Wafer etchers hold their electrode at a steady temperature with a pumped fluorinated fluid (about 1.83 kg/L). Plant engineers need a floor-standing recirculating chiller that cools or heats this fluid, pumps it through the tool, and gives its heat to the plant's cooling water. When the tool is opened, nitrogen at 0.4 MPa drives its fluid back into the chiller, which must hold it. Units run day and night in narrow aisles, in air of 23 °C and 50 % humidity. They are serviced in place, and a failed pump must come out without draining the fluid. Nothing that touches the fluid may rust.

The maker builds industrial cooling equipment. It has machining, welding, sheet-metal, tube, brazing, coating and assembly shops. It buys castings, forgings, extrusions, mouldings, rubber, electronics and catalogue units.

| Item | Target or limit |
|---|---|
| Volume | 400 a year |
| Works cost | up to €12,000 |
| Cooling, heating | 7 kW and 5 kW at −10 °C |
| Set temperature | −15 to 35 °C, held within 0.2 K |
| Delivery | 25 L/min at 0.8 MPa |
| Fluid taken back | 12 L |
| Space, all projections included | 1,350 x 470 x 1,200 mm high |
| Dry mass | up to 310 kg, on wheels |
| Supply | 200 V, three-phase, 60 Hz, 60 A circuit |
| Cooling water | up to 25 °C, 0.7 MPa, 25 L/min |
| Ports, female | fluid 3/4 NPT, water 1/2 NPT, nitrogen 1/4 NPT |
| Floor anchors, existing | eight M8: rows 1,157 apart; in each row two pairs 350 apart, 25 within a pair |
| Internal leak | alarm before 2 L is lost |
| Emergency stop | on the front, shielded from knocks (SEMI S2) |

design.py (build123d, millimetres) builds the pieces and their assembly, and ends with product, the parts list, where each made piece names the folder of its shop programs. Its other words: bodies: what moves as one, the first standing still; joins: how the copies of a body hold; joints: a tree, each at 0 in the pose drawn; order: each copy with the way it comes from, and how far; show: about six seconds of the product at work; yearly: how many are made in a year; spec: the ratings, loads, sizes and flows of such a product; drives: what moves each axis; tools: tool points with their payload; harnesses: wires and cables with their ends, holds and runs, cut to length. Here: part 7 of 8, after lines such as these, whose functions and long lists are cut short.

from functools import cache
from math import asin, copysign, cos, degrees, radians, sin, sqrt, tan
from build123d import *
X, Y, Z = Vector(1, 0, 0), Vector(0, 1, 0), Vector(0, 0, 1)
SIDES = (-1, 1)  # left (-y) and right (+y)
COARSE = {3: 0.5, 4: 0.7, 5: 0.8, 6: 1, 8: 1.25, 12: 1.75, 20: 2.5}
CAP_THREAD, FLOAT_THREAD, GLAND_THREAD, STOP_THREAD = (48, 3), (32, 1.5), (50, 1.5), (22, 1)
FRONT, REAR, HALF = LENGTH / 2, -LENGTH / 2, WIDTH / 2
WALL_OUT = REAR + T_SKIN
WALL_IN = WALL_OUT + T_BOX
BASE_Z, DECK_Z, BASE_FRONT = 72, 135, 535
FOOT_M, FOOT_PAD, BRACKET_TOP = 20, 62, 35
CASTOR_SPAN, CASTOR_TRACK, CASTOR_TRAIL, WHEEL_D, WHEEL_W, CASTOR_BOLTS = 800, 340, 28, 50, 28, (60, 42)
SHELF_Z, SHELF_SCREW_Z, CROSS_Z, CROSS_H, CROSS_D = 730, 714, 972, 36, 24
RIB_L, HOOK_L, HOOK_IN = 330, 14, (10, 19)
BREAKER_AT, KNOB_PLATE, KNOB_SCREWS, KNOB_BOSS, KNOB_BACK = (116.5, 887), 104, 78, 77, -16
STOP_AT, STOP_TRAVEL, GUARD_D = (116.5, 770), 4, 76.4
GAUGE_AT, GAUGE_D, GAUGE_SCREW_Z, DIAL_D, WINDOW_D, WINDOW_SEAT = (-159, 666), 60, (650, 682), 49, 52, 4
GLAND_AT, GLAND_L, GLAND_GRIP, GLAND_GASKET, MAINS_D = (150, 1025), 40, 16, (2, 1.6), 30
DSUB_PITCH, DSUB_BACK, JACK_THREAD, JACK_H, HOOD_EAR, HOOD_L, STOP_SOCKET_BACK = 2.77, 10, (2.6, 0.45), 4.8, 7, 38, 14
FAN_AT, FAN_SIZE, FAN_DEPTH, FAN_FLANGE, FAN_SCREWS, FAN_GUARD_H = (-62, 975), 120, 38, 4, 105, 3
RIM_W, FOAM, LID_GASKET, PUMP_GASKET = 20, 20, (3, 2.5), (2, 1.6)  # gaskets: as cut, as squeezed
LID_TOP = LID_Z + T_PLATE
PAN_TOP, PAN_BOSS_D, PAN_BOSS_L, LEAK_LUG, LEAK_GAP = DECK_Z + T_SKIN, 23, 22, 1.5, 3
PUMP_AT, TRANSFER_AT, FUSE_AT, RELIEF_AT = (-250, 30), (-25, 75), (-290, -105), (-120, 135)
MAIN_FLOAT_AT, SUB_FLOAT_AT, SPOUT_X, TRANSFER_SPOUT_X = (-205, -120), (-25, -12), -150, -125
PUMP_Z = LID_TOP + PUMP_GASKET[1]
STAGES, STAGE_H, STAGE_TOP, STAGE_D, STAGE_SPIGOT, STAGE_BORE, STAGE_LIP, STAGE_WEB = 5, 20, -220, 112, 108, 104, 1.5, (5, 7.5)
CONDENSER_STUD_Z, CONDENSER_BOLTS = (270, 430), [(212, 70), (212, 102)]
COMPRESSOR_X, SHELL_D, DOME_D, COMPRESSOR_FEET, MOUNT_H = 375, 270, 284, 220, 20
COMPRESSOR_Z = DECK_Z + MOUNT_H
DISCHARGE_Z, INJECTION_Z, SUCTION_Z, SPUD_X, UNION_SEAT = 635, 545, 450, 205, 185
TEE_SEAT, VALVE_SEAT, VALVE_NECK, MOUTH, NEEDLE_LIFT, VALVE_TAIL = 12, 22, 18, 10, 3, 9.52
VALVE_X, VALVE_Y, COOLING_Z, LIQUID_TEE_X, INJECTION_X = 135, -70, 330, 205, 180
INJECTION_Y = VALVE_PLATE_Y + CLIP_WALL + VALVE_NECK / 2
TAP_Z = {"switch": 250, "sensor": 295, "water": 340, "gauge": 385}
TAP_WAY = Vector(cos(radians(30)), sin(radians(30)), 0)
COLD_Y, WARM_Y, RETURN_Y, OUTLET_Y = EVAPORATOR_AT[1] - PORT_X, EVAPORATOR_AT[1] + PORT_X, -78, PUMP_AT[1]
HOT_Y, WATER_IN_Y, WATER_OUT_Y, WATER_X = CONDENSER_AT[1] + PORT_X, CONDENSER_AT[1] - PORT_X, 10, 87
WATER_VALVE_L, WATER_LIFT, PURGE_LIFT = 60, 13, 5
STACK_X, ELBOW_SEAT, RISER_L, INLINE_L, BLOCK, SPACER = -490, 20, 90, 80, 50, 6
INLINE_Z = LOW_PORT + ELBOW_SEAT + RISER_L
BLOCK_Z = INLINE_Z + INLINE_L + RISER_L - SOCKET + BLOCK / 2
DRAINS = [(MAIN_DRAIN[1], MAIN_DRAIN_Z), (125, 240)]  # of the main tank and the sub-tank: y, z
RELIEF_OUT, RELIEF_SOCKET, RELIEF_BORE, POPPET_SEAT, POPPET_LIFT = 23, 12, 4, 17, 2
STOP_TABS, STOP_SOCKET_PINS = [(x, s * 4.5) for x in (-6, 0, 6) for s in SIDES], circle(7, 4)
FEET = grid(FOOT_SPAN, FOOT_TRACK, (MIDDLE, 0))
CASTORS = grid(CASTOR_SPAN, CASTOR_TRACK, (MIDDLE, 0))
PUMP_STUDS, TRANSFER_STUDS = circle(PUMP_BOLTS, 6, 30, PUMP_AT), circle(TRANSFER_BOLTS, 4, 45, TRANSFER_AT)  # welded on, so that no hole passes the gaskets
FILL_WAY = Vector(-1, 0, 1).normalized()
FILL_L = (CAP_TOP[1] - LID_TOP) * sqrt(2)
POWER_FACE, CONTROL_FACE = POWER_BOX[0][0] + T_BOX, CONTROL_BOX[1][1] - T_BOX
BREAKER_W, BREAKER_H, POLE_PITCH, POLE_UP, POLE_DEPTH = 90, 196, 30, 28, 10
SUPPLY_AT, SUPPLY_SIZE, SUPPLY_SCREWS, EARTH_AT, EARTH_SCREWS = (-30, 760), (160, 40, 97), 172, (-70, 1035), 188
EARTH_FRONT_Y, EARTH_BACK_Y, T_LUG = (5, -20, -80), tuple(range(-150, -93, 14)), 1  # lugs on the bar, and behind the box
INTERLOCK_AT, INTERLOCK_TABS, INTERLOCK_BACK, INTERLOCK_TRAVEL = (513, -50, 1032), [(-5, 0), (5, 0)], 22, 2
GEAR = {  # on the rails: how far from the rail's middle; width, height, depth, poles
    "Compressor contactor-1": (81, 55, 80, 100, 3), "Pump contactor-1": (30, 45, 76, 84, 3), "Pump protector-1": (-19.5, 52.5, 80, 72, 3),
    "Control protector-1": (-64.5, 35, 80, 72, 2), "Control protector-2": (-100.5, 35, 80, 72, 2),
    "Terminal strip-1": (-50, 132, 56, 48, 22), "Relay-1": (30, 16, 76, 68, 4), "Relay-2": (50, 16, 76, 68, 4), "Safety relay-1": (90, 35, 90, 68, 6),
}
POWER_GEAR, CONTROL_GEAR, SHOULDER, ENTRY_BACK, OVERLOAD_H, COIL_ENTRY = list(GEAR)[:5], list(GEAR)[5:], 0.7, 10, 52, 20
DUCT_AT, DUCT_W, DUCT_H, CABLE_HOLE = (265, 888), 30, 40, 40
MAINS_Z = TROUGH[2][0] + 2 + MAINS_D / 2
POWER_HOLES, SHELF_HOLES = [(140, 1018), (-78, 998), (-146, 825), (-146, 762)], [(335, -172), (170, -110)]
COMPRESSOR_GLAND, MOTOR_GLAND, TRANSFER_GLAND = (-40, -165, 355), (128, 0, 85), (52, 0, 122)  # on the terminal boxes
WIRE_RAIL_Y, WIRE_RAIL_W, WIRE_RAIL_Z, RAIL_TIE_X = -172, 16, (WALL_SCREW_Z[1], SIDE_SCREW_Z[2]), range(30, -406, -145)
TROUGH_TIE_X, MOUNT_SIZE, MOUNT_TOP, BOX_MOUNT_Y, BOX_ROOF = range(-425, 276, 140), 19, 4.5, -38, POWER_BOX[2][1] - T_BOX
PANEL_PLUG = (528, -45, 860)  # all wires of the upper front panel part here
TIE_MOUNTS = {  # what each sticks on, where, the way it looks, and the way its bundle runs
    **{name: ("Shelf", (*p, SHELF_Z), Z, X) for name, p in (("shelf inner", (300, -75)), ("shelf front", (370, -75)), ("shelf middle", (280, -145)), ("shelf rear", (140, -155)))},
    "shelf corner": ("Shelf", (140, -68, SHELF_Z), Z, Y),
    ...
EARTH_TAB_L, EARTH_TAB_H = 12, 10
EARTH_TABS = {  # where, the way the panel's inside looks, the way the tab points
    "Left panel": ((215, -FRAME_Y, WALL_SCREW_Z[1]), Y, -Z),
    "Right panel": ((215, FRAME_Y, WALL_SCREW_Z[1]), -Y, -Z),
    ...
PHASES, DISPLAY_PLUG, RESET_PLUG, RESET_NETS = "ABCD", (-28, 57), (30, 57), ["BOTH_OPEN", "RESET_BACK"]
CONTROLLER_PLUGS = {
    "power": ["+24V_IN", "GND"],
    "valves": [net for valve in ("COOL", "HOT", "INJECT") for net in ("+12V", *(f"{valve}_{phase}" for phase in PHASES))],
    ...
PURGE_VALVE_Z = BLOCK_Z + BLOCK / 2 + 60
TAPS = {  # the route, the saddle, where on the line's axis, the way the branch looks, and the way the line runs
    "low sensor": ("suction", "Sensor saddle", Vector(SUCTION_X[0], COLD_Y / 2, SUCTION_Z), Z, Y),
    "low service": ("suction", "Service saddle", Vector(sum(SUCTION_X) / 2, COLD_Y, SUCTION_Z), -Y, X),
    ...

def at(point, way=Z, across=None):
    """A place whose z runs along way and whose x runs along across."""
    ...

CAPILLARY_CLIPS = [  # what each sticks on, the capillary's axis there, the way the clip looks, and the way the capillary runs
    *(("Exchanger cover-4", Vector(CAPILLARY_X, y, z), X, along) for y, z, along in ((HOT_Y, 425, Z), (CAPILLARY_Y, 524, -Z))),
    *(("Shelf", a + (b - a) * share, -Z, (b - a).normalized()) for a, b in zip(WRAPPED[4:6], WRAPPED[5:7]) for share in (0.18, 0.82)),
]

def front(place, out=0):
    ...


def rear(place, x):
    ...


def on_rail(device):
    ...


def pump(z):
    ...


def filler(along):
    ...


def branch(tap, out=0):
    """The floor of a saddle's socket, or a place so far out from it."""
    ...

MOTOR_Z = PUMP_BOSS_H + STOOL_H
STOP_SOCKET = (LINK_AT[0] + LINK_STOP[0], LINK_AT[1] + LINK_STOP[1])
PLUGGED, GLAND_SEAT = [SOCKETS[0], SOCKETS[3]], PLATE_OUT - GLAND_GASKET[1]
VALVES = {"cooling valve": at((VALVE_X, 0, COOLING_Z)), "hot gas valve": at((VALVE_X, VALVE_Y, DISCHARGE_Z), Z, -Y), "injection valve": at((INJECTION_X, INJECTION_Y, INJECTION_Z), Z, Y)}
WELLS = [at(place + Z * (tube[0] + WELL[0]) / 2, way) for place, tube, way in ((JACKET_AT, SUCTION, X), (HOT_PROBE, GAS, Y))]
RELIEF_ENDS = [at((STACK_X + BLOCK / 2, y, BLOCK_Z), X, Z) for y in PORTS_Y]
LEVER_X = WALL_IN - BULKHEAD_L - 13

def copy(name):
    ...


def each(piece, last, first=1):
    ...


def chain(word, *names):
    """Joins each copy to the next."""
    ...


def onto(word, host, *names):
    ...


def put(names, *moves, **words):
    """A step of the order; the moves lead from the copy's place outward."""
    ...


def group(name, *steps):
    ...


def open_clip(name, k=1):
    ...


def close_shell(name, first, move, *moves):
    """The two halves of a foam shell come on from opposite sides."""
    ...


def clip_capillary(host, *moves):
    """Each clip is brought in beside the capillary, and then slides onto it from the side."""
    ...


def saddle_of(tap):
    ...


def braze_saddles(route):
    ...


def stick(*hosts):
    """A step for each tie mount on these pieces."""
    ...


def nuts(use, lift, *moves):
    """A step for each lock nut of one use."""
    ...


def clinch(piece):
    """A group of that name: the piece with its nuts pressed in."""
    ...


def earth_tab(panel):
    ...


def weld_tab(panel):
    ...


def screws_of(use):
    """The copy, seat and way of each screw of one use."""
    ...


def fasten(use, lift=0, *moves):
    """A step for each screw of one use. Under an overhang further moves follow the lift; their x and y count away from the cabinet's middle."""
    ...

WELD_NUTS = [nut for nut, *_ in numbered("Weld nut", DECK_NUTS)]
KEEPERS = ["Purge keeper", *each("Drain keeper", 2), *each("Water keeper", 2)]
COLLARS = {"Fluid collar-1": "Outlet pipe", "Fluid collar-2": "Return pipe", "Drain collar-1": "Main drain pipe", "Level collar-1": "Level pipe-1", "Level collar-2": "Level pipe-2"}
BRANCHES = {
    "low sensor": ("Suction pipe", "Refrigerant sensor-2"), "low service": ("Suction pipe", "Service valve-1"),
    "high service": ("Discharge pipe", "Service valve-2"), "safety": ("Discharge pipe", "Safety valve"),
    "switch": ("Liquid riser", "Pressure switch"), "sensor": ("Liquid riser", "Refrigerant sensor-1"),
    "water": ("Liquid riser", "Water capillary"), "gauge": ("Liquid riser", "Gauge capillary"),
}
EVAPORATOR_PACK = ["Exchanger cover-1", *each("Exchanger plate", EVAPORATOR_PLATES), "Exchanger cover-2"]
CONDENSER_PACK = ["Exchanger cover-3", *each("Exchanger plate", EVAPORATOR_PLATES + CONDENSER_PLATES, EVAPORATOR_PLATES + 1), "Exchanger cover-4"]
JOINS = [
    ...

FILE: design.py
    *onto("weld", "Sub tank front", "Sub tank shell", *each("Sub tank side", 2), "Tank rim", "Feed stub", "Suction stub"),
    *onto("weld", "Sub tank shell", "Sub drain pipe", *COLLARS), *([collar, copy(pipe), "weld"] for collar, pipe in COLLARS.items()),
    *onto("weld", "Tank rim", *each("Sub tank side", 2)), *onto("weld", "Main tank cover", *each("Main tank side", 2)),
    *onto("weld", "Main tank shell", *each("Main tank side", 2), *each("Tank leg", 2), "Main tank cover", *each("Pump socket", 2), "Main drain pipe", *each("Level pipe", 2)),
    *chain("weld", "Outlet pipe", "Pump socket"), *chain("weld", "Return pipe", "Fluid stub-2"), *chain("weld", "Fluid stub-1", "Evaporator spout", "Pump socket-2"),
    *chain("weld", "Main drain pipe", "Drain port-1"), *chain("weld", "Sub drain pipe", "Drain port-2"), *chain("weld", "Purge pipe", "Purge port"),
    *chain("weld", "Filler stub", "Tank lid", "Filler chute"), *chain("weld", "Filler flange", "Filler neck", "Filler collar"),
    *chain("weld", "Pump plate", "Pump column", "Pump head", "Pump leg", "Pump outlet"),
    *chain("weld", "Riser-3", "Outlet block"), *chain("weld", "Riser-4", "Return block"),
    *chain("weld", "Water port-1", "Water inlet pipe", "Water stub-1"), *chain("weld", "Water stub-2", "Water elbow", "Water drop pipe"), *chain("weld", "Water outlet pipe", "Water port-2"),
    # Bedded in sealant, which closes the bolt holes in the pan's floor
    *onto("glue", "Drain pan", *each("Skid pad", 4), "Condenser bracket"),
    # Compression fittings: a nut swages a ferrule on the tube, and can be undone
    *chain("crimp", "Water drop pipe", "Water valve", "Water outlet pipe"),
    *chain("crimp", "Outlet pipe", "Fluid elbow-1", "Riser-1", "Check valve", "Riser-3"),
    *chain("crimp", "Return pipe", "Fluid elbow-2", "Riser-2", "Flow sensor", "Riser-4"),
    *chain("crimp", "Level pipe-1", "Lower sight elbow", "Sight tube", "Upper sight elbow", "Level pipe-2"),
    *chain("crimp", "Fluid relief valve", "Relief pipe", "Relief elbow"),
    *chain("crimp", "Purge pipe", "Purge valve"), *chain("crimp", "Spout gland", "Transfer spout", "Transfer pump"),
    *onto("clamp", "Filler hose", *each("Hose clip", 2)), *onto("press", "Filler hose", "Filler stub", "Filler neck"),
    *onto("glue", "Sub tank shell", "Floor foam", "Rear foam"), *chain("glue", "Front foam", "Sub tank front"), *chain("glue", "Lid foam", "Tank lid"),
    *(join for k in (1, 2) for join in chain("glue", f"Side foam-{k}", f"Sub tank side-{k}")),
    *(join for k in (1, 2, 3, 4) for join in chain("glue", f"Riser foam-{k}", f"Riser-{k}")),
    *chain("glue", "Pipe foam-1", "Outlet pipe"), *chain("glue", "Pipe foam-2", "Return pipe"), *chain("glue", "Valve foam", "Check valve"),
    *(join for line in ("Suction", "Cooling", "Feed") for join in chain("glue", f"{line} foam", f"{line} pipe")), *chain("press", "Cap seal", "Filler cap"),
    *chain("glue", "Rim foam", "Tank rim"), *onto("glue", "Pump plate", *each("Pump foam", 2)), *onto("glue", "Transfer pump", *each("Transfer foam", 2)),
    *(join for k in (1, 2) for join in onto("glue", f"Skid-{k}", *each("Skid foam", 2 * k, 2 * k - 1)) + onto("glue", f"Fluid elbow-{k}", *each("Elbow shell", 2 * k, 2 * k - 1))),
    *(join for k, tank in enumerate(("Main", "Sub"), 1) for join in chain("glue", f"Drain foam-{k}", f"{tank} drain pipe") + chain("glue", f"Level foam-{k}", f"Level pipe-{k}")),
    *onto("glue", "Flow sensor", *each("Sensor shell", 2)), *onto("glue", "Outlet block", *each("Outlet shell", 2)), *onto("glue", "Return block", *each("Return shell", 2)),
    *onto("glue", "Expansion valve-1", *each("Tee shell", 2)), *onto("glue", "Feed tee", *each("Tee shell", 4, 3)),
    *chain("glue", "Tap foam", "Suction pipe"), *chain("glue", "Stub foam", "Feed stub"), *chain("glue", "Union foam", "Suction union"),
    *onto("press", "Pump head", "Pump bush", "Spring pin"), *chain("press", "Lip seal", "Pump plate"), *chain("press", "Bearing inner ring", "Pump shaft"),
    # Refrigerant lines: silver braze by torch, under nitrogen
    *chain("solder", "Discharge union", "Discharge loop", "Discharge tee", "Discharge pipe", "Gas stub"),
    *chain("solder", "Liquid stub", "Liquid riser", "Dryer", "Liquid pipe", "Liquid tee", "Valve nipple-1", "Expansion valve-1", "Cooling pipe", "Feed tee", "Feed pipe", "Feed stub"),
    *chain("solder", "Discharge tee", "Bypass pipe", "Expansion valve-2", "Hot gas pipe", "Feed tee"),
    *chain("solder", "Liquid tee", "Injection feed pipe", "Injection valve", "Injection pipe", "Compressor"),
    *chain("solder", "Suction stub", "Suction pipe", "Suction union"),
    *(join for tap, (pipe, fitting) in BRANCHES.items() for join in chain("solder", pipe, saddle_of(tap), fitting)),
    *chain("solder", "Water capillary", "Water valve"), *chain("solder", "Gauge capillary", "Pressure gauge"), *chain("solder", "Service valve-3", "Compressor"),
    # Clips and sensors on the lines; the thermistors lie in heat-conducting cement
    *chain("clamp", "Water pipe lining-1", "Water inlet pipe"), *chain("clamp", "Water pipe lining-2", "Water outlet pipe"),
    *chain("clamp", "Gas pipe lining", "Hot gas pipe"), *chain("clamp", "Valve lining", "Injection valve"), *chain("clamp", "Dryer lining", "Dryer"),
    *([f"Capillary clip-{k}", copy(host), "glue"] for k, (host, *_) in enumerate(CAPILLARY_CLIPS, 1)),
    *chain("clamp", "Coil tie", "Gauge capillary"), *chain("glue", "Snubber pad", "Snubber bracket"),
    *chain("solder", "Sensor well-1", "Suction pipe"), *chain("solder", "Sensor well-2", "Discharge loop"),
    *(join for k in (1, 2) for join in chain("glue", f"Thermistor-{k}", f"Sensor well-{k}")),
    *chain("glue", "Sensor jacket", "Suction pipe"), *onto("clamp", "Sensor jacket", *each("Jacket tie", 2)),
]

BODIES = {"frame": ["Deck-1"]}
JOINTS = []


def joint(name, kind, copies, point, axis, on="frame", **words):
    BODIES[name] = [copy(c) for c in copies]
    JOINTS.append({"name": name, "type": kind, "on": on, "moves": name, "at": tuple(point), "axis": tuple(axis)} | words)


joint("pump", "hinge", ["Pump shaft", "Pump motor shaft", "Coupling", "Key", "Bearing nut", "Bearing inner ring", "Thin nut M12-2", *each("Set screw", 2), *each("Impeller", STAGES)], (*PUMP_AT, PUMP_Z), -Z)
joint("transfer pump", "hinge", ["Transfer rotor"], (*TRANSFER_AT, PUMP_Z), Z)
joint("compressor", "hinge", ["Compressor rotor"], (COMPRESSOR_X, 0, SUCTION_Z), Z)
joint("fan", "hinge", ["Fan rotor"], (WALL_IN + FAN_DEPTH / 2, *FAN_AT), X)
for valve, needle in zip(VALVES, ("Expansion needle-1", "Expansion needle-2", "Injection needle")):
    joint(valve, "slide", [needle], VALVES[valve].position, Z, range=[0, NEEDLE_LIFT])
joint("purge valve", "slide", ["Purge plunger"], (STACK_X, OUTLET_Y, PURGE_VALVE_Z), -Y, range=[0, PURGE_LIFT])
joint("fluid relief", "slide", ["Relief poppet"], RELIEF_ENDS[0].position, X, range=[0, POPPET_LIFT], holds_by="load")
joint("water valve", "slide", ["Water valve stem"], (WATER_X, WATER_IN_Y, TAP_Z["water"]), -Y, range=[0, WATER_LIFT], holds_by="load")
joint("breaker", "hinge", ["Breaker knob"], (FRONT, *BREAKER_AT), -X, range=[0, 90], holds_by=["Breaker knob-1", "Knob body-1"])
joint("stop button", "slide", ["Stop button"], (FRONT, *STOP_AT), -X, range=[0, STOP_TRAVEL], holds_by=["Stop button-1", "Stop switch-1"])
joint("interlock", "slide", ["Interlock plunger"], INTERLOCK_AT, -X, range=[0, INTERLOCK_TRAVEL])  # its overtravel; with the panel off it also springs out by 5
joint("gauge", "hinge", ["Gauge hand"], (FRONT, *GAUGE_AT), -X, range=[-135, 135], holds_by="load")
joint("filler cap", "screw", ["Filler cap", "Cap seal"], filler(FILL_L).position, FILL_WAY, pitch=CAP_THREAD[1], range=[0, 2340], comes_out=True)
for k, (name, place) in enumerate(zip(("main drain", "sub drain"), DRAINS), 1):
    joint(name, "hinge", [f"Drain lever-{k}"], (LEVER_X, *place), Z, range=[0, 90], holds_by=[f"Drain lever-{k}", f"Drain valve-{k}"])
for k, ((x, y), foot) in enumerate(zip(CASTORS, FEET), 1):
    joint(f"swivel {k}", "hinge", [f"Castor fork-{k}"], (x, y, BASE_Z - 10), Z)
    joint(f"wheel {k}", "hinge", [f"Castor wheel-{k}"], (x - CASTOR_TRAIL, y, WHEEL_D / 2), Y, on=f"swivel {k}")
    # From the deck down to one diameter of thread; turned further, the foot comes out
    joint(f"foot {k}", "screw", [f"Levelling foot-{k}"], (*foot, BASE_Z), -Z, pitch=COARSE[FOOT_M], range=[-2870, 2450], after={f"lock nut {k}": -2880})
    joint(f"lock nut {k}", "screw", [f"Foot lock nut-{k}"], (*foot, BASE_Z), Z, on=f"foot {k}", pitch=COARSE[FOOT_M], range=[-5760, 0])
    bracket = f"{'Left' if x * y < 0 else 'Right'} seismic bracket-{1 + (x > 0)}"
    joint(f"bracket {k}", "slide", [bracket], (*foot, BRACKET_TOP - 2), Y * copysign(1, y), range=[0, 70], loose=True)  # it lies on the floor until the installer anchors it

ORDER = [
    # Base
    put("Deck"), put(WELD_NUTS, -Z * 80),
    group("rear beam", put("Castor beam-1"), put(each("Beam doubler", 2), Z * 80), put(each("Foot boss", 2), Z * 80)),
    group("front beam", put("Castor beam-2"), put(each("Beam doubler", 4, 3), Z * 80), put(each("Foot boss", 4, 3), Z * 80)),
    put("@rear beam", -Z * 80), put("@front beam", -Z * 80), put("Middle beam", -Z * 80),
    *(put([f"Castor {part}-{k}" for part in ("plate", "fork", "wheel")], -Z * 40) for k in (1, 2, 3, 4)), *fasten("castors"),
    *(step for k in (1, 2, 3, 4) for step in (
        group(f"foot {k}", put(f"Levelling foot-{k}"), put(f"Foot lock nut-{k}", Z * 60)), put(f"@foot {k}", -Z * 50))),
    group("pan", put("Drain pan"), put("Pan boss", -Z * 20), put("Pipe saddle", Z * 30), put("Pan elbow", -Z * 20), *stick("Drain pan")),
    put("@pan", Z * 60), put("Pan extension", -X * 40),
    put(each("Skid pad", 4), Z * 40), put(each("Rubber mount", 4), Z * 20),
    # Condenser and water lines
    group("condenser", put(CONDENSER_PACK[0]), *(put(c, X * 12) for c in CONDENSER_PACK[1:]), put(each("Water stub", 2), -X * 10), put(["Liquid stub", "Gas stub"], X * 10)),
    group("water outlet", put("Water outlet pipe"), put("Water port-2", -X * 20)),
    group("water side", put("@condenser"), put(each("Weld stud M6x12", 3), X * 10),
          *(put(part, -X * 22) for part in ("Weld stud M6x20", *each("Flange nut M6", 2))), put("Water inlet pipe", -X * 20), put("Water port-1", -X * 20),
          put("Water elbow", -X * 20), put("Water drop pipe", -Z * 20), put(["Water valve", "Water valve stem"], -Z * 20), put("@water outlet", -Z * 15, -Y * 120),
          put("Condenser bracket", X * 30), put(each("Flange nut M6", 10, 9), X * 15)),
    put("@water side", Z * 60), put("Leak sensor", Z * 30), *fasten("condenser"), *open_clip("Water pipe", 1), *open_clip("Water pipe", 2), *fasten("water clips"), *nuts("water clips", 12, X * 30),
    # Tanks: all inside is welded through the open sides
    group("evaporator", put(EVAPORATOR_PACK[0]), *(put(c, X * 12) for c in EVAPORATOR_PACK[1:]), put(each("Fluid stub", 2), -X * 10), put(["Feed stub", "Suction stub"], X * 10)),
    group("tank stand", put("Socket bearer"), put("Tank leg-1", -Y * 30), put("Tank leg-2", Y * 30)),
    group("outlet socket", put("Pump socket-1"), put("Outlet pipe", -X * 20)), group("inlet socket", put("Pump socket-2"), put("Evaporator spout", X * 20)),
    group("main tank", put("Main tank shell"), put("@outlet socket", -Z * 20), put("@inlet socket", -Z * 20), put("Main drain pipe", -Z * 20),
          put("Main tank side-1", -Y * 10), put("Main tank side-2", Y * 10), put("@tank stand", -Z * 80)),
    group("tanks", put("Sub tank shell"), put(each("Skid", 2), -Z * 10), put("Sub drain pipe", -X * 10), put("@main tank", X * 130, Z * 450),
          put("Return pipe", X * 73, Y * 50, X * 450), put("@evaporator", X * 13, Z * 450), put("Sub tank front", X * 50),
          put(each("Level pipe", 2), -X * 20), put(list(COLLARS), -X * 180), put("Main tank cover", Z * 2, Y * 350),
          put("Sub tank side-1", -Y * 10), put("Sub tank side-2", Y * 10), put("Tank rim", Z * 10),
          put("Rear foam", -X * 180), put(each("Drain port", 2), -X * 20),
          *(put(f"Skid foam-{k}", Y * 40 * s) for k, s in enumerate((-1, 1, 1, -1), 1)), put("Floor foam", X * 500), put("Side foam-1", -Y * 30), put("Side foam-2", Y * 30)),
    put("@tanks", Z * 2, -X * 40, Z * 400), *fasten("skids", 42, X * 120)[:2], *fasten("skids", 101, Y * 80)[2:],
    # Refrigerant circuit
    group("suction line", put("Suction pipe"), put("Suction union", X * 20), put("Sensor well-1", Z * 30), *braze_saddles("suction")),
    group("discharge line", put("Discharge pipe"), *braze_saddles("discharge")), group("liquid line", put("Liquid riser"), *braze_saddles("liquid riser")),
    put("@suction line", X * 200), clinch("Valve plate"),
    group("valve tree", put("Feed tee"), put("Feed pipe", -Y * 15), put("Cooling pipe", Y * 15), put("Hot gas pipe", Z * 15),
          put(["Expansion valve-1", "Expansion needle-1"], Z * 15), put(["Expansion valve-2", "Expansion needle-2"], Z * 15),
          put("Valve nipple-1", X * 15), put("Bypass pipe", -Y * 15), put("Discharge tee", Y * 15), put("Discharge loop", -X * 15), put("Discharge union", X * 20), put("@discharge line", X * 15),
          put("Liquid tee", X * 15), put("Injection feed pipe", Z * 15), put(["Injection valve", "Injection needle"], Z * 15), put("Injection pipe", Y * 15),
          put("Liquid pipe", -Z * 15), put("Dryer", Z * 15), put("@liquid line", Z * 15), put("Sensor well-2", Z * 30), put("Gauge capillary", -X * 50, Y * 60, Z * 400),
          *open_clip("Gas pipe"), *open_clip("Valve"), put("@Valve plate", -Y * 40), *fasten("valve clips")),
    put("@valve tree", X * 250), put("Water capillary", Y * 20),
    # Once the lines are brazed and cold: sensors and valves, each in a wet wrap and the service valves without their cores; then the foam
    *(put(fitting, TAPS[tap][3] * 15) for tap, (_, fitting) in BRANCHES.items() if "capillary" not in fitting),
    *open_clip("Dryer"), put("Flange nut M6-11", X * 12, Y * 5, X * 50), put("Thermistor-1", -X * 31, -Y * 80), put("Thermistor-2", -Y * 31, Z * 40),
    put("Sensor jacket", along="Suction pipe-1"), put(each("Jacket tie", 2), in_place="tied"), put("Front foam", Y * 400),
    put("Cooling foam", along="Cooling pipe-1"), put("Feed foam", along="Feed pipe-1"), put("Stub foam", along="Feed stub-1"), put("Tap foam", along="Suction pipe-1"),
    *close_shell("Tee", 1, Y * 13, X * 40), *close_shell("Tee", 3, X * 17, -Y * 140), put("Rim foam", Z * 40),
    group("compressor", put(["Compressor", "Compressor rotor"]), put("Service valve-3", -Y * 15)),
    put("@compressor", Z * 0.02, X * 300), *fasten("compressor"), put("Suction foam", along="Suction pipe-1"), put("Union foam", along="Suction union-1"),
    # Lid and pumps
    group("transfer pump", put(["Transfer pump", "Transfer rotor"]), put("Transfer spout", -X * 20)),
    group("lid", put("Tank lid"), put(["Filler stub", *each("Weld stud M6x20", 7, 2), *each("Weld stud M5x16", 4)], Z * 10), put("Filler chute", -Z * 10),
          put("Lid foam", FILL_WAY * 130), put("Spout gland", Z * 40), put(["Main level switch", "Sub level switch", "Thermal fuse", "Relief valve"], Z * 460)),
    put("Lid gasket", Z * 20), put("@lid", Z * 480), *fasten("lid"),
    put("Transfer gasket", Z * 30), put("@transfer pump", Z * 440), *nuts("transfer pump", 13), *(put(f"Transfer foam-{k}", Z * 14, Y * 40 * s) for k, s in enumerate(SIDES, 1)),
    group("pump shaft", put("Pump shaft"), put(["Bearing inner ring", "Bearing outer ring"], Z * 70), put("Bearing nut", Z * 45), put("Key", X * 10)),
    group("pump", put("Pump plate"), put("Pump column", -Z * 10), put("Pump head", -Z * 10), put("Pump leg", -X * 20), put("Pump outlet", -Z * 20),
          put("Pump bush", -Z * 100), put("Spring pin", X * 30), put("Lip seal", Z * 40), put("@pump shaft", Z * 370), put("Coupling", Z * 30), put("Set screw-1", -Y * 15),
          put("Motor stool", Z * 90), *fasten("stool"), put(["Pump motor", "Pump motor shaft"], Z * 60), *fasten("motor"), put("Set screw-2", -Y * 40),
          *(put(f"{part}-{k}", -Z * 150) for k in range(1, STAGES + 1) for part in ("Stage casing", "Impeller", "Stage cover")),
          put("Thin nut M12-2", -Z * 30), put("Pump inlet", -Z * 50), *fasten("stages"), put("Nose ring", -Z * 15)),
    put("Pump gasket", Z * 30), put("@pump", Z * 420), *(put(f"Flange nut M6-{k}", Z * 70) for k, _ in enumerate(PUMP_STUDS, 3)),
    *(put(f"Pump foam-{k}", Z * 55, Y * 200 * s) for k, s in enumerate(SIDES, 1)),
    # Risers to the fluid ports
    put(each("Pipe foam", 2), -X * 55), put(each("Fluid elbow", 2), -X * 25), put(each("Riser", 2), Z * 25), put(each("Riser foam", 2), Z * 80),
    *close_shell("Elbow", 1, Y * 20, -X * 80), *close_shell("Elbow", 3, Y * 19, -X * 80), put(["Check valve", "Flow sensor"], Z * 25), put("Valve foam", Z * 120),
    group("purge line", put("Purge pipe"), put("Purge port", -X * 20)),
    group("outlet", put("Outlet block"), put("Riser-3", -Z * 20), put("Riser foam-3", -Z * 80), put("Temperature sensor-1", -Y * 30), put("Fluid pressure sensor", Y * 15),
          put("Gas check valve", Z * 15), put(["Purge valve", "Purge plunger"], Z * 15), put("@purge line", Z * 20),
          put(["Fluid relief valve", "Relief poppet"], X * 15), *close_shell("Outlet", 1, Y * 90)),
    group("return", put("Return block"), put("Riser-4", -Z * 20), put("Riser foam-4", -Z * 80), put("Temperature sensor-2", Z * 30), put("Relief elbow", X * 15), *close_shell("Return", 1, Y * 40)),
    put("@outlet", Z * 25), put("@return", Z * 25), put("Relief pipe", Z * 15), *close_shell("Sensor", 1, X * 21, Z * 40, -Y * 150),
    put(each("Level foam", 2), -X * 150), put("Drain foam-1", along="Main drain pipe-1"), put("Drain foam-2", along="Sub drain pipe-1"),

    put("Filler hose", FILL_WAY * 40), put(each("Hose clip", 2), FILL_WAY * 70),
    # Frame and gauge
    group("gauge", put(["Pressure gauge", "Gauge dial", "Gauge hand", "Gauge window"]), put("Gauge bracket", -X * 20), put("Thin nut M12-1", -X * 20)),
    put("@gauge", X * 20), *map(clinch, each("Post", 6)), *(put(f"@{post}", Y * 40 * s) for post, s in zip(each("Post", 6), SIDES * 3)),
    *fasten("posts", 39, -Y * 17, X * 50, Y * 60), *fasten("gauge"), put("Capillary wrap", in_place="wound"), put("Coil tie", in_place="tied"), *clip_capillary("Exchanger cover-4", X * 12, Z * 25),
    put("Condenser stay", Y * 70), *fasten("condenser stay"),
    put("Pipe stay", -Y * 130), *fasten("stay"), *fasten("valve plate"),
    clinch("Snubber bracket"), group("snubber", put("@Snubber bracket"), put("Snubber pad", Z * 30)),
    clinch("Shelf"), group("shelf", put("@Shelf"), put(each("Grommet", 6, 5), Z * 10), *stick("Shelf"), put("@snubber", -Z * 20), *fasten("snubber")),
    put("@shelf", Z * 340), *fasten("shelf", 0, -Z * 20, Y * 40), *clip_capillary("Shelf", -Z * 25),
    # Electrics
    group("interlock", put("Interlock bracket"), put(["Interlock switch", "Interlock plunger"], -X * 90), put("Thin nut M12-3", X * 30)),
    *map(clinch, ("Power box", "Control box", *each("Cross rail", 2), "Rear panel")),
    group("power box", put("@Power box"), put(each("Grommet", 4), X * 10), put(["DIN rail-1", "Power supply", "Earth bar", "Main breaker"], X * 80), *fasten("power gear"), *fasten("earth bar"),
          *fasten("breaker"), *fasten("breaker covers"), put(["Breaker drive", "Knob body", "Breaker knob"], X * 10), *fasten("breaker drive"), put(POWER_GEAR, X * 80),
          put("@interlock", Z * 50), *fasten("interlock")),
    group("control box", put("@Control box"), put(each("Standoff", 10, 5), Y * 15), put(["DIN rail-2", "Wiring duct", "Controller board"], -Y * 80), *fasten("control gear"),
          *fasten("controller"), *stick("Control box")),
    put("@power box", Z * 340), put("@control box", Z * 340), *fasten("boxes", 16), put(CONTROL_GEAR, -Y * 80),
    put("Box stay-1", -Y * 40), put("Box stay-2", Y * 40), *fasten("box stays"), put("Box strap", Z * 20), *fasten("box strap"),
    put("@Cross rail-1", Z * 100), put("@Cross rail-2", Z * 100), *fasten("cross rails"),
    clinch("Left rail"), clinch("Right rail"), put("@Left rail", Z * 20), put("@Right rail", Z * 20), *fasten("rails", 0, -Y * 17, X * 50, Y * 60),
    put("Cable trough", Z * 80), *fasten("trough"), put(each("Wire rail", 2), -Y * 60), *fasten("wire rails"),
    # Rear panel and what stands out from it
    group("entry plate", put("Entry plate"), put("Gland gasket", -X * 20), put("Cable gland", -X * 20),
          put(["Gland nut", "Socket 25", "Socket 15-1", "Socket 9-1"], X * 20), put(each("Jack post", 6), -X * 10)),
    group("interface plate", put("Interface plate"), put(["Socket 15-2", "Socket 9-2", "Stop socket"], X * 20), put(each("Jack post", 10, 7), -X * 10), *fasten("stop socket"),
          *nuts("stop socket", 15)),
    group("rear panel", put("@Rear panel"), weld_tab("Rear panel"), put(KEEPERS, X * 10), *stick("Rear panel"), put(each("Pipe grommet", 2), -X * 10), *fasten("screens"), put(["Fan frame", "Fan rotor"], X * 10), *fasten("fan"),
          put("Fan guard", X * 20), *fasten("fan guard"), *(put(each("Lock nut M4", k + s + 1, k + s), way * 10, Y * 30 * s) for k, way in ((2, X), (6, -X)) for s in SIDES),
          put("@entry plate", -X * 20), *fasten("entry plate"), put("@interface plate", -X * 20), *fasten("interface plate")),
    put(each("Port spacer", 2), -X * 40), put("@rear panel", -X * 80), *fasten("rear panel"), *fasten("port blocks"),
    put(["Thin nut M20", *each("Thin nut M24", 2), *each("Thin nut M30", 2), "Pan plug"], -X * 30), put("Service hatch", -X * 20), *fasten("hatch"),
    *(step for k in (1, 2) for step in (group(f"adapter {k}", put(f"Port adapter-{k}"), put(f"Port ring-{k}", X * 20)), put(f"@adapter {k}", -X * 30))),
    *(put([f"Drain valve-{k}", f"Drain lever-{k}"], -X * 15) for k in (1, 2)),
    group("level gauge", put("Lower sight elbow"), put("Sight tube", Z * 40), put("Upper sight elbow", Z * 15)), put("@level gauge", -X * 25),
    group("filler", put("Filler neck"), put("Filler flange", FILL_WAY * 110), put("Filler collar", FILL_WAY * 20)), put("@filler", FILL_WAY * 210), *fasten("filler"),
    group("cap", put("Filler cap"), put("Cap seal", -FILL_WAY * 30)), put("@cap", FILL_WAY * 25),
    # Wiring: the harnesses are laid once the last mount sticks, then their lugs are screwed down
    *stick("Power box", "Post-4", "Cross rail"),
    *fasten("earth front"), *fasten("earth back"), *fasten("earth frame"), *fasten("earth panels"), put("Nut M4", X * 10), put("Duct cover", -Y * 40),
    put(["Plug 25", "Plug 15", "Stop plug"], -X * 20), *fasten("plugs"),
    # Skin
    group("left panel", put("Left panel"), put(each("Panel rib", 4), Y * 10), weld_tab("Left panel"), put("Recessed handle-1", -Y * 25)),
    put("@left panel", -X * (HOOK_L + 1), -Y * 40),
    group("right panel", put("Right panel"), put(each("Panel rib", 8, 5), -Y * 10), weld_tab("Right panel"), put("Recessed handle-2", Y * 25)),
    put("@right panel", -X * (HOOK_L + 1), Y * 40), *fasten("sides"),
    group("display", put("Display board"), put("Display module", X * 10)),
    group("upper front", put("Upper front panel"), weld_tab("Upper front panel"), put(each("Standoff", 4), X * 15), put(["Display overlay", "Name plate", "Stop guard"], X * 10),
          put(["Stop switch", "Stop button"], X * 90), put("Stop nut", -X * 55), put("Knob plate", X * 10), *fasten("knob plate"),
          put("@display", -X * 30), *fasten("display"), *stick("Upper front panel")),
    group("lower front", put("Lower front panel"), weld_tab("Lower front panel")), put("@lower front", X * 40), put("@upper front", X * 60), *fasten("fronts"),
    group("top", put("Top panel"), weld_tab("Top panel")), put("@top", Z * 25), *fasten("top"),
    # On site
    put(["Right seismic bracket-1", "Left seismic bracket-2"], -Y * 70), put(["Left seismic bracket-1", "Right seismic bracket-2"], Y * 70),
]


# ---------------------------------------------------------------- wiring

LINES = ("L1", "L2", "L3")
PHASE_COLOURS, SIGNAL_COLOURS = ("red", "white", "black"), ("white", "yellow", "orange", "blue", "brown")
TERMINALS = [  # the strip's nets, from the rear; the fuse lies in the second +24V_IN
    "SAFE", "FUSE_OK", "PURGE_ON", "GND", "PANEL_ON", "LOOP_ON", "TOOL_A", "TOOL_B", "FUSE_OK", "PRESSURE_OK",
    "+24V_IN", "PANEL_ON", "TOOL_A", "TOOL_B", "+24V_IN", "GND", "PRESSURE_OK", "COMPRESSOR_OK", "COMPRESSOR", "FUSE_OK", "PUMP_OK", "PUMP",
]
DSUB_ENDS = {  # each socket, and the pins that take the controller's nets in their order
    "contacts": ("Socket 25-1", (3, 4, 16, 6, 7)), "serial": ("Socket 9-1", (5, 7, 2)), "analogue": ("Socket 15-1", (6, 2, 10)),
    "unit": ("Socket 15-2", (1, 9, 2)), "exchanger": ("Socket 9-2", (5, 7, 2)),
}
PANEL_NETS = ["STOP_1_OUT", "STOP_1_BACK", "TOOL_A", "TOOL_B", "STOP_2_OUT", "STOP_2_BACK", *RESET_NETS, *CONTROLLER_PLUGS["display"]]
# Both relays: coil A1 and A2 on top terminals 2 and 3; underneath, one contact joins 1 and 3, the other 2 and 4.
# Both contactors' control rows: overload contact 95 and 96, coil A1, mirror contact 21 and 22, coil A2.
FRAME_PIN = 13  # of the contact socket: it earths the screen of the tool's cable


def spot(point):
    return [round(value, 2) + 0 for value in point]


def end(on, by, point, out, row=None, pitch=None):
    return {"on": copy(on), "by": by, "at": spot(point), "out": spot(out)} | ({"row": spot(row)} if row else {}) | ({"pitch": round(pitch, 2)} if pitch else {})


def contacts(on, by, place, back, pins):
    """Tabs or solder cups, numbered from 1, so far behind a unit's face."""
    plane = Plane(place).offset(-back)
    return end(on, by, plane.origin, -plane.z_dir) | {"pins": {str(k): spot(plane.from_local_coords(pin)) for k, pin in enumerate(pins, 1)}}


def plug(name):
    return {"board": "Controller board-1", "ref": f"J{list(CONTROLLER_PLUGS).index(name) + 1}"}


def panel_plug(out, mate):
    """One half of the keyed, latching pair."""
    return end("Upper front panel", "Micro-Fit 2x6", PANEL_PLUG, out, Y) | {"mates": mate}


def ferrules(device, side, first=1, last=None, coil=False):
    """Terminals on the top (side 1) or the underside of a device on a rail; a contactor's coil and overload contact have a row behind its poles."""
    _, width, height, depth, poles = GEAR[copy(device)]
    pitch, reach = width / poles, height / 2 + OVERLOAD_H * (side < 0 and "contactor" in device)
    middle = on_rail(copy(device)) * Pos((first + (last or poles) - poles - 1) / 2 * pitch, side * reach, COIL_ENTRY if coil else SHOULDER * depth - ENTRY_BACK)
    return end(device, "ferrule", middle.position, Z * side, Plane(middle).x_dir, pitch / (1 + coil))


def breaker_poles(side):
    return end("Main breaker", "ferrule", (POWER_FACE + POLE_UP, BREAKER_AT[0], BREAKER_AT[1] + side * (BREAKER_H / 2 - POLE_DEPTH)), Z * side, Y, POLE_PITCH)


def supply_poles(out):
    return end("Power supply", "ferrule", (POWER_FACE + out, SUPPLY_AT[0] - SUPPLY_SIZE[0] / 2, SUPPLY_AT[1]), -Y, X, 8)


def lug(use, k, out):
    """A ring terminal under an earth screw."""
    screw, seat, way = screws_of(use)[k]
    return end(screw, "ring " + screw.split()[-1].partition("x")[0], seat - way * T_LUG, out.normalized(), way)


def spade(panel):
    point, inward, way = EARTH_TABS[panel]
    return end(earth_tab(panel), "spade 6.3", inward * EARTH_TAB_H + way * (EARTH_TAB_L - 8) + point, way)


def breakout(point, along):
    return {"at": spot(point), "along": spot(along)}


def tied(host, point, along):
    return {"tie": copy(host)} | breakout(point, along)


def mounts(d, *names):
    """Ties round a bundle of that diameter."""
    return {name: tied(f"Tie mount-{k}", Vector(point) + way * (MOUNT_TOP + d / 2), along) for k, (name, (_, point, way, along)) in enumerate(TIE_MOUNTS.items(), 1) if name in names}


def rail_ties(k, d):
    return {f"rail {n}": tied(f"Wire rail-{k}", (x, WIRE_RAIL_Y + d / 2, WIRE_RAIL_Z[k - 1]), X) for n, x in enumerate(RAIL_TIE_X, 1)}


def tie_to_tie(name, xs):
    """The way through an even row of ties."""
    return [step for n in range(1, len(xs) + 1) for step in (abs(xs.step) + 0.5, f"{name} {n}")][1:]


def run(*via, **words):
    return {"via": list(via)} | words


def colour(net, k):
    return "black" if net == "GND" else "red" if net[0] == "+" else SIGNAL_COLOURS[k]


def phases(a, b, nets, size, amps, first=1):
    """A wire for each net, from pin first of end a and from pin 1 of end b."""
    return [[net, f"{a}.{first + k}", f"{b}.{k + 1}", f"{size} {PHASE_COLOURS[k]}", amps] for k, net in enumerate(nets)]


def earth(a, b, size):
    return [["PE", f"{a}.1", b, f"{size} green-yellow"]]


def cores(nets, first, pins):
    """Net, pin, pin and colour: the nets from number first on go to these pins, or to so many."""
    pins = range(1, pins + 1) if isinstance(pins, int) else pins
    return [[net, str(first + k), str(pin), colour(net, k)] for k, (net, pin) in enumerate(zip(nets[first - 1 :], pins))]


def leads(source, first, amps, **targets):
    """Deals the pins of a controller's plug, from first on, out to other ends."""
    wires = []
    for target, pins in targets.items():
        wires += [[net, f"{source}.{a}", f"{target}.{b}", f"AWG24 {hue}", amps] for net, a, b, hue in cores(CONTROLLER_PLUGS[source], first + len(wires), pins)]
    return wires


def screened(source, first, target, pins):
    return {"kind": "2x2x0.14 screened twisted pair cable", "d": 3.8, "from": source, "to": target, "cores": [[*core, 0.02] for core in cores(CONTROLLER_PLUGS[source], first, pins)]}


def daisy(net, amps, *pins):
    """24 V control wiring, from pin to pin."""
    return [[net, a, b, "AWG22 blue", amps] for a, b in zip(pins, pins[1:])]


def from_strip(first, amps, *pins):
    """A wire from each of the strip's terminals, from first on; those of the supply lie before the fuse, and are heavier."""
    return [[net, f"strip.{k}", pin, *((f"AWG18 {colour(net, 0)}", 3) if "supply" in pin else ("AWG22 blue", amps))] for k, (net, pin) in enumerate(zip(TERMINALS[first - 1 :], pins), 1)]


def poles(name, last, first=1):
    return [f"{name}.{k}" for k in range(first, last + 1)]


def harness(name, ends, holds, runs, *wires, cables=(), after=f"Tie mount-{len(TIE_MOUNTS)}"):
    return {"name": name, "after": after, "ends": ends, "holds": holds, "runs": runs, "wires": sum(wires, []), "cables": list(cables)}


def bond(name, size, frame, far, *via, **words):
    return harness(f"{name} earth", {"frame": frame, "far": far}, {}, [run("frame", *via, "far", **words)], earth("frame", "far.1", size))


def panel_bond(panel, frame, *via):
    return bond(panel, "2.5 mm2", frame, spade(panel), *via)


DRESSED, TIES, SLEEVE, SPIRAL, IN_DUCT = {"dressed": True}, {"cover": "ties"}, {"cover": "sleeve"}, {"cover": "white spiral"}, {"in": "Wiring duct-1"}
PINS = {name: pins for name, (_, pins) in DSUB_ENDS.items()}

HARNESSES = [
    harness("Mains",
            {"inlet": {"by": "open", "at": spot((GLAND_SEAT - GLAND_L, *GLAND_AT)), "out": spot(X)}, "jacket": {"by": "strip"} | breakout((TROUGH_TIE_X[-1] + 75, GLAND_AT[0], MAINS_Z), X),
             "breaker": breaker_poles(1), "earth": lug("earth front", 0, Y - Z)},
            {"gland": {"by": "Cable gland-1"} | breakout((GLAND_SEAT - GLAND_L + GLAND_GRIP - 4, *GLAND_AT), X), "split": breakout((410, 142, 1018), X),
             **{f"trough {k}": tied("Cable trough", (x, GLAND_AT[0], MAINS_Z), X) for k, x in enumerate(TROUGH_TIE_X, 1)}},
            [run("inlet", GLAND_GRIP - 4, "gland", 146.5, *tie_to_tie("trough", TROUGH_TIE_X), 75, "jacket"), run("jacket", 0, "split", 0, "breaker", **DRESSED),
             run("split", 0, (445, 130, 1030), (455, 70, 1015), "earth", **DRESSED)],
            phases("jacket", "breaker", "RST", "16 mm2", 46), earth("earth", "jacket.4", "16 mm2"),
            cables=[{"kind": "4x16 rubber cable", "d": MAINS_D, "from": "inlet", "to": "jacket",
                     "cores": [*([net, str(k + 1), str(k + 1), PHASE_COLOURS[k], 46] for k, net in enumerate("RST")), ["PE", "4", "4", "green-yellow", 0]]}]),
    harness("Feed",
            {"breaker": breaker_poles(-1), "contactor": ferrules("Compressor contactor", 1), "protector": ferrules("Pump protector", -1)},
            {"split": breakout((450, 60, 790), Z)},
            [run("breaker", 0, (450, 88, 750), "split", 0, (450, 64, 860), (450, 64, 970), (465, 48, 1000), "contactor", **DRESSED),
             run("split", 0, (440, 25, 818), (445, -50, 820), "protector", **DRESSED)],
            phases("breaker", "contactor", LINES, "10 mm2", 32), phases("breaker", "protector", LINES, "6 mm2", 11)),
    harness("Links",
            {"protector": ferrules("Pump protector", 1), "contactor": ferrules("Pump contactor", 1), "first": ferrules("Control protector-1", 1), "second": ferrules("Control protector-2", 1)},
            {},
            [run("protector", 0, (468, -47, 1000), "contactor", **DRESSED), run("protector", 0, (463, -94, 998), "first", 0, (463, -134, 994), "second", **DRESSED)],
            phases("protector", "contactor", ("P1", "P2", "P3"), "2.5 mm2", 9), phases("protector", "first", ("P1", "P2"), "2.5 mm2", 2), phases("first", "second", ("P1", "P2"), "2.5 mm2", 0.4)),
    harness("Compressor",
            {"overload": ferrules("Compressor contactor", -1), "earth": lug("earth back", 0, -Z),
             "motor": end("Compressor", "lead", Vector(COMPRESSOR_X, 0, COMPRESSOR_Z + 30) + COMPRESSOR_GLAND, Z)},
            {"split": breakout((385, -158, 820), -X), **mounts(6, "back left")},
            [run("overload", 0, (480, -10, 797), (475, -110, 805), (430, -152, 822), "split", **DRESSED), run("earth", 77, "back left", 145, (412, -161, 860), "split"),
             run("split", 310, (*SHELF_HOLES[0], SHELF_Z), (335, -180, 640), "motor", **SLEEVE)],
            phases("overload", "motor", ("U1", "V1", "W1"), "10 mm2", 32), earth("earth", "motor.4", "10 mm2")),
    harness("Pumps and supply",
            {"overload": ferrules("Pump contactor", -1), "first": ferrules("Control protector-1", -1), "second": ferrules("Control protector-2", -1), "relay": ferrules("Relay-2", -1),
             "supply": supply_poles(75), **{f"earth {k}": lug("earth back", k, -Z) for k in (1, 2, 3)},
             "motor": end("Pump motor", "lead", (pump(MOTOR_Z) * Pos(MOTOR_GLAND)).position + X * 22, X),
             "transfer": end("Transfer pump", "lead", Vector(*TRANSFER_AT, PUMP_Z) + TRANSFER_GLAND + X * 14, X)},
            {"inside": breakout((440, -138, 834), X), "behind": breakout((390, -132, 832), X), "branch": breakout((335, -135, 765), X + Z),
             **mounts(6, "back middle", "edge right"), **mounts(10, "shelf middle", "shelf rear", "edge left", "cheek outer")},
            [run("overload", 0, (468, -50, 812), (465, -105, 828), "inside", 0, "behind", **DRESSED), run("first", 60, "inside"), run("second", 60, "inside"),
             run("supply", 135, (497, -140, 790), (475, -138, 836), "inside"), *(run(f"earth {k}", 79, "back middle") for k in (1, 2, 3)), run("back middle", 133, (412, -128, 860), "behind"),
             run("behind", 90, "branch", 70, "shelf middle", 142, "shelf rear", 125, (100, -125, 732), "edge left", 140, (108, -12, 740), "cheek outer", 280, (95, 12, 852), (0, 28, 853), "motor", **SLEEVE),
             run("branch", 140, (315, -90, 755), (315, -40, 742), "relay"), run("edge left", 91, "edge right", 120, (95, 65, 745), "transfer", **SLEEVE)],
            phases("overload", "motor", ("U2", "V2", "W2"), "2.5 mm2", 9), earth("earth 1", "motor.4", "2.5 mm2"),
            phases("first", "supply", ("S1", "S2"), "0.75 mm2", 1.2), earth("earth 2", "supply.3", "0.75 mm2"),
            phases("second", "relay", ("T1", "T2"), "0.75 mm2", 0.4), phases("relay", "transfer", ("U3", "V3"), "0.75 mm2", 0.4, 3), earth("earth 3", "transfer.3", "0.75 mm2")),
    harness("Control box",
            {"power": plug("power"), "coils": plug("coils"), "left": ferrules("Terminal strip", 1, 1, 10), "right": ferrules("Terminal strip", 1, 11),
             "purge": ferrules("Relay-1", 1, 2, 3), "purge contacts": ferrules("Relay-1", -1), "transfer": ferrules("Relay-2", 1, 2, 3), "safety": ferrules("Safety relay", 1, 2, 5)},
            {f"duct {k}": breakout((x, -5, DUCT_AT[1]), X) for k, x in enumerate((250, 270, 285, 305, 340), 1)},
            [run("duct 1", 0, "duct 2", 0, "duct 3", 0, "duct 4", 0, "duct 5", **IN_DUCT),
             *(run(name, 0, (slot, -17, 912), (slot, -16, 897), f"duct {k}", **DRESSED) for name, slot, k in (("coils", 295, 2), ("power", 355, 5))),
             *(run(name, 0, (slot, -8, 862), (slot, -8, 878), f"duct {k}", **DRESSED) for name, slot, k in (("left", 175, 1), ("right", 235, 1), ("purge", 295, 3), ("transfer", 315, 4), ("safety", 355, 5))),
             run("purge contacts", 0, (290, -12, 742), (284, 0, 756), (284, 0, 845), (275, -3, 862), (275, -3, 878), "duct 2", **DRESSED)],
            daisy("+24V_IN", 2.5, "power.1", "right.5", "safety.3", "right.1", "purge contacts.1"), daisy("GND", 2.5, "power.2", "right.6", "safety.2", "transfer.2", "purge.2", "left.4"),
            daisy("PANEL_ON", 0.1, "right.2", "left.5"), daisy("LOOP_ON", 0.1, "left.6", "safety.1"),
            daisy("TOOL_A", 0.5, "right.3", "left.7"), daisy("TOOL_B", 0.5, "right.4", "left.8"),
            daisy("SAFE", 0.3, "safety.4", "left.1", "coils.5"), daisy("FUSE_OK", 0.3, "coils.6", "left.2", "right.10", "left.9"),
            daisy("PRESSURE_OK", 0.2, "left.10", "right.7", "coils.7"), daisy("COMPRESSOR_OK", 0.01, "right.8", "coils.8"), daisy("PUMP_OK", 0.01, "right.11", "coils.9"),
            daisy("COMPRESSOR", 0.2, "right.9", "coils.1"), daisy("PUMP", 0.1, "right.12", "coils.2"), daisy("TRANSFER", 0.02, "transfer.1", "coils.3"),
            daisy("PURGE", 0.02, "purge.1", "coils.4"), daisy("PURGE_ON", 0.2, "purge contacts.3", "left.3")),
    harness("Stop and coils",
            {"strip": ferrules("Terminal strip", -1, 11), "supply": supply_poles(45), "display": plug("display"), "panel": panel_plug(-Z, "Front panel.loom"),
             "interlock": contacts("Interlock switch", "spade 4.8", at(INTERLOCK_AT, X), INTERLOCK_BACK + 2, INTERLOCK_TABS),
             "compressor": ferrules("Compressor contactor", 1, coil=True), "pump": ferrules("Pump contactor", 1, coil=True),
             "safety": ferrules("Safety relay", -1), "earth": lug("earth front", 2, -Z)},
            {**mounts(7, "shelf inner", "shelf front", "back foot", "back top"), **mounts(5, "cheek front"), **mounts(8, "power roof"),
             "low": breakout((440, *POWER_HOLES[3]), X), "high": breakout((440, -50, 995), Y)},
            [run("strip", 120, (248, -35, 748), (265, -70, 740), "shelf inner", 70.5, "shelf front", 120, (398, -130, 755), "low", **TIES), run("low", 45, "supply"),
             run("shelf front", 105, (406, -77, 755), "back foot", 120.5, "back top", 115, (407, -78, 980), (422, -78, 998), "high", 45, "pump", **TIES),
             run("high", 100, (442, 10, 995), "compressor"), run("high", 70, (445, -38, 1015), (460, -46, 1032), "interlock"),
             run("safety", 95, (352, -38, 742), (345, -68, 742), "shelf front"), run("high", 55, "earth"), run("high", 95, (452, -62, 1015), (442, -92, 1030), "power roof"),
             run("display", 120, (335, -22, 940), (380, -18, 978), "cheek front", 135, (400, -72, 998), (425, -86, 1006), (440, -96, 1035), "power roof", **SPIRAL),
             run("power roof", 400, (508, -112, 1025), (514, -118, 900), (515, -112, 825), (520, -80, 795), "panel", **SPIRAL)],
            from_strip(11, 0.5, *poles("interlock", 2), *poles("panel", 4, 3), *poles("supply", 2), *poles("compressor", 3), *poles("pump", 3)),
            daisy("GND", 0.3, "strip.6", "pump.6", "compressor.6"),
            *(daisy(PANEL_NETS[pin - 1], 0.05, f"safety.{k}", f"panel.{pin}") for k, pin in enumerate((1, 2, 5, 6), 1)),
            daisy("RESET_OUT", 0.02, "safety.5", "compressor.4"), daisy("ONE_OPEN", 0.02, "compressor.5", "pump.4"),
            daisy(RESET_NETS[0], 0.02, "pump.5", "panel.7"), daisy(RESET_NETS[1], 0.02, "panel.8", "safety.6"), leads("display", 1, 0.15, panel=range(9, 13)),
            [["GND>PE", "supply.3", "earth.1", "AWG18 green-yellow"]]),
    harness("Front panel",
            {"loom": panel_plug(Z, "Stop and coils.panel"), "stop": contacts("Stop switch", "spade 2.8", front(STOP_AT), 44, STOP_TABS),
             "display": {"board": "Display board-1", "ref": "J1"}, "reset": {"board": "Display board-1", "ref": "J2"}},
            {**mounts(7, "panel plug"), **mounts(5, "panel middle", "panel foot"), "fork": breakout((512, -62, 1000), Z)},
            [run("loom", 60, "panel plug", 85, "fork", **TIES), run("fork", 50, (500, -72, 1012), "reset"), run("fork", 115, (498, -80, 1020), (498, -125, 1016), "display"),
             run("panel plug", 140, (531, -25, 965), "panel middle", 110, "panel foot", 165, (525, 70, 772), (480, 85, 750), (466, 110, 768), "stop", **TIES)],
            *(daisy(net, 0.5, f"loom.{k}", pin) for k, (net, pin) in enumerate(zip(PANEL_NETS, poles("stop", 6) + poles("reset", 2) + poles("display", 4)), 1)),
            after=f"Tie mount-{list(TIE_MOUNTS).index('panel foot') + 1}"),
    harness("Refrigerant bay",
            {"valves": plug("valves"), "refrigerant": plug("refrigerant"), "strip": ferrules("Terminal strip", -1, 9, 10),
             **{name: end(case, "lead", VALVES[f"{valve} valve"].position + (21, 0, 51), X)
                for name, valve, case in (("cooling", "cooling", "Expansion valve-1"), ("heating", "hot gas", "Expansion valve-2"), ("injection", "injection", "Injection valve"))},
             "switch": end("Pressure switch", "lead", branch("switch", 64).position, TAP_WAY),
             "high": end("Refrigerant sensor-1", "lead", branch("sensor", 66).position, TAP_WAY), "low": end("Refrigerant sensor-2", "lead", branch("low sensor", 66).position, Z),
             "suction": end("Thermistor-1", "lead", WELLS[0].position, -X), "discharge": end("Thermistor-2", "lead", WELLS[1].position, -Y),
             "leak": end("Leak sensor", "lead", (CONDENSER_BOLTS[0][0], CONDENSER_BOLTS[0][1] - 44, PAN_TOP + LEAK_GAP + 6), -Y)},
            {"above": breakout((168, -105, 765), Z), "below": breakout((172, -110, 700), Z), "drop": breakout((220, -85, 635), Z), "fork": breakout((305, 186, 272), X),
             **{name: tied("Injection feed pipe", (INJECTION_X + 6.5, INJECTION_Y, z), Z) for name, z in (("pipe top", 490), ("pipe foot", 410))},
             "liquid": tied("Liquid pipe", (LIQUID_TEE_X, -8, 270), Z), **mounts(10, "cheek foot"), **mounts(3, "pan"), **mounts(5, "under left", "under right", "post top", "post middle", "post foot")},
            [run("valves", 125, (180, -35, 920), "cheek foot"), run("refrigerant", 165, (220, -36, 922), (165, -42, 900), "cheek foot"), run("strip", 150, (203, -35, 748), (190, -80, 790), "above"),
             run("cheek foot", 125, "above", 68, "below", 90, "drop", 160, (218, -78, 545), "pipe top", 80.5, "pipe foot", **SPIRAL),
             run("below", 85, (190, -85, 680), "heating"), run("drop", 65, (222, -72, 605), "injection"),
             run("below", 220, (125, -112, 675), (98, -85, 620), "low"), run("below", 150, (118, -118, 665), (114, -135, 622), "suction"),
             run("pipe foot", 110, (196, -55, 392), (178, -8, 390), "cooling"), run("pipe foot", 165, (208, -45, 345), "liquid", 165, (210, -40, 215), (212, -55, 160), "pan", 60, "leak", **SLEEVE),
             run("below", 105, (192, -70, 700), "under left", 150, "under right", 165, (140, 180, 700), "post top", 140.5, "post middle", 142, (127, 191, 390), "post foot", 225, (160, 190, 280), "fork", **SLEEVE),
             run("under left", 135, (150, 15, 675), "discharge"), run("fork", 60, (326, 186, 284), "high"), run("fork", 60, (326, 186, 261), "switch")],
            leads("valves", 1, 0.3, cooling=5, heating=5, injection=5), leads("refrigerant", 1, 0.02, high=3, low=3, suction=2, discharge=2, leak=3), from_strip(9, 0.2, *poles("switch", 2))),
    harness("Tanks",
            {"fluid": plug("fluid"), "levels": plug("levels"), "strip": ferrules("Terminal strip", -1, 1, 8),
             "main": end("Main level switch", "lead", (*MAIN_FLOAT_AT, LID_TOP + 44), Z), "sub": end("Sub level switch", "lead", (*SUB_FLOAT_AT, LID_TOP + 44), Z),
             "fuse": end("Thermal fuse", "lead", (*FUSE_AT, LID_TOP + FOAM + 28), Z), "purge": end("Purge valve", "lead", (STACK_X, OUTLET_Y - 42, PURGE_VALVE_Z + 15), Z),
             "outlet": end("Temperature sensor-1", "lead", (STACK_X, OUTLET_Y - BLOCK / 2 - 32, BLOCK_Z), -Y), "back": end("Temperature sensor-2", "lead", (STACK_X, RETURN_Y, BLOCK_Z + BLOCK / 2 + 32), Z),
             "pressure": end("Fluid pressure sensor", "lead", (STACK_X, OUTLET_Y + BLOCK / 2 + 54, BLOCK_Z), Y), "flow": end("Flow sensor", "lead", (STACK_X, RETURN_Y + 40, INLINE_Z + INLINE_L - 14), Z),
             "stop": contacts("Stop socket", "solder", rear(STOP_SOCKET, WALL_OUT), STOP_SOCKET_BACK, STOP_SOCKET_PINS)},
            {"join": breakout((105, -125, 865), X + Y), **rail_ties(1, 10), **mounts(9, "cheek top", "wall corner", "wall top"), **mounts(6, "shelf corner", "wall middle"), **mounts(3, "wall right", "wall foot")},
            [run("fluid", 110, (175, -32, 1020), "cheek top"), run("levels", 135, (210, -28, 1018), (165, -42, 1000), "cheek top"),
             run("strip", 90, (160, -25, 745), "shelf corner", 175, (138, -100, 770), (130, -102, 840), "join", **TIES),
             run("cheek top", 155, (138, -75, 900), "join", 95, *tie_to_tie("rail", RAIL_TIE_X), 190, (-495, -145, 862), "wall corner", 145, (-527, -25, 830), "wall top", 120.5, "wall middle", **SPIRAL),
             run("rail 1", 285, (-20, -80, 810), "sub", **SLEEVE), run("rail 2", 240, "main", **SLEEVE), run("rail 3", 218, (-300, -130, 810), "fuse", **SLEEVE), run("wall top", 110, "purge", **SLEEVE),
             run("wall middle", 105, (-505, -40, 575), "outlet", cover="twisted"), run("wall top", 165, (-505, -60, 670), "back", cover="twisted"),
             run("wall middle", 112, "wall right", 115, (-510, 130, 578), "pressure", **SLEEVE), run("wall middle", 131, "wall foot", 85, "flow", **SLEEVE),
             run("wall corner", 155, (-510, 0, 875), (-500, 30, 905), "stop", **TIES)],
            leads("fluid", 1, 0.02, outlet=4, back=4, pressure=2, flow=3), leads("levels", 1, 0.02, main=4, sub=3), from_strip(1, 0.3, *poles("fuse", 2), *poles("purge", 2), *poles("stop", 4))),
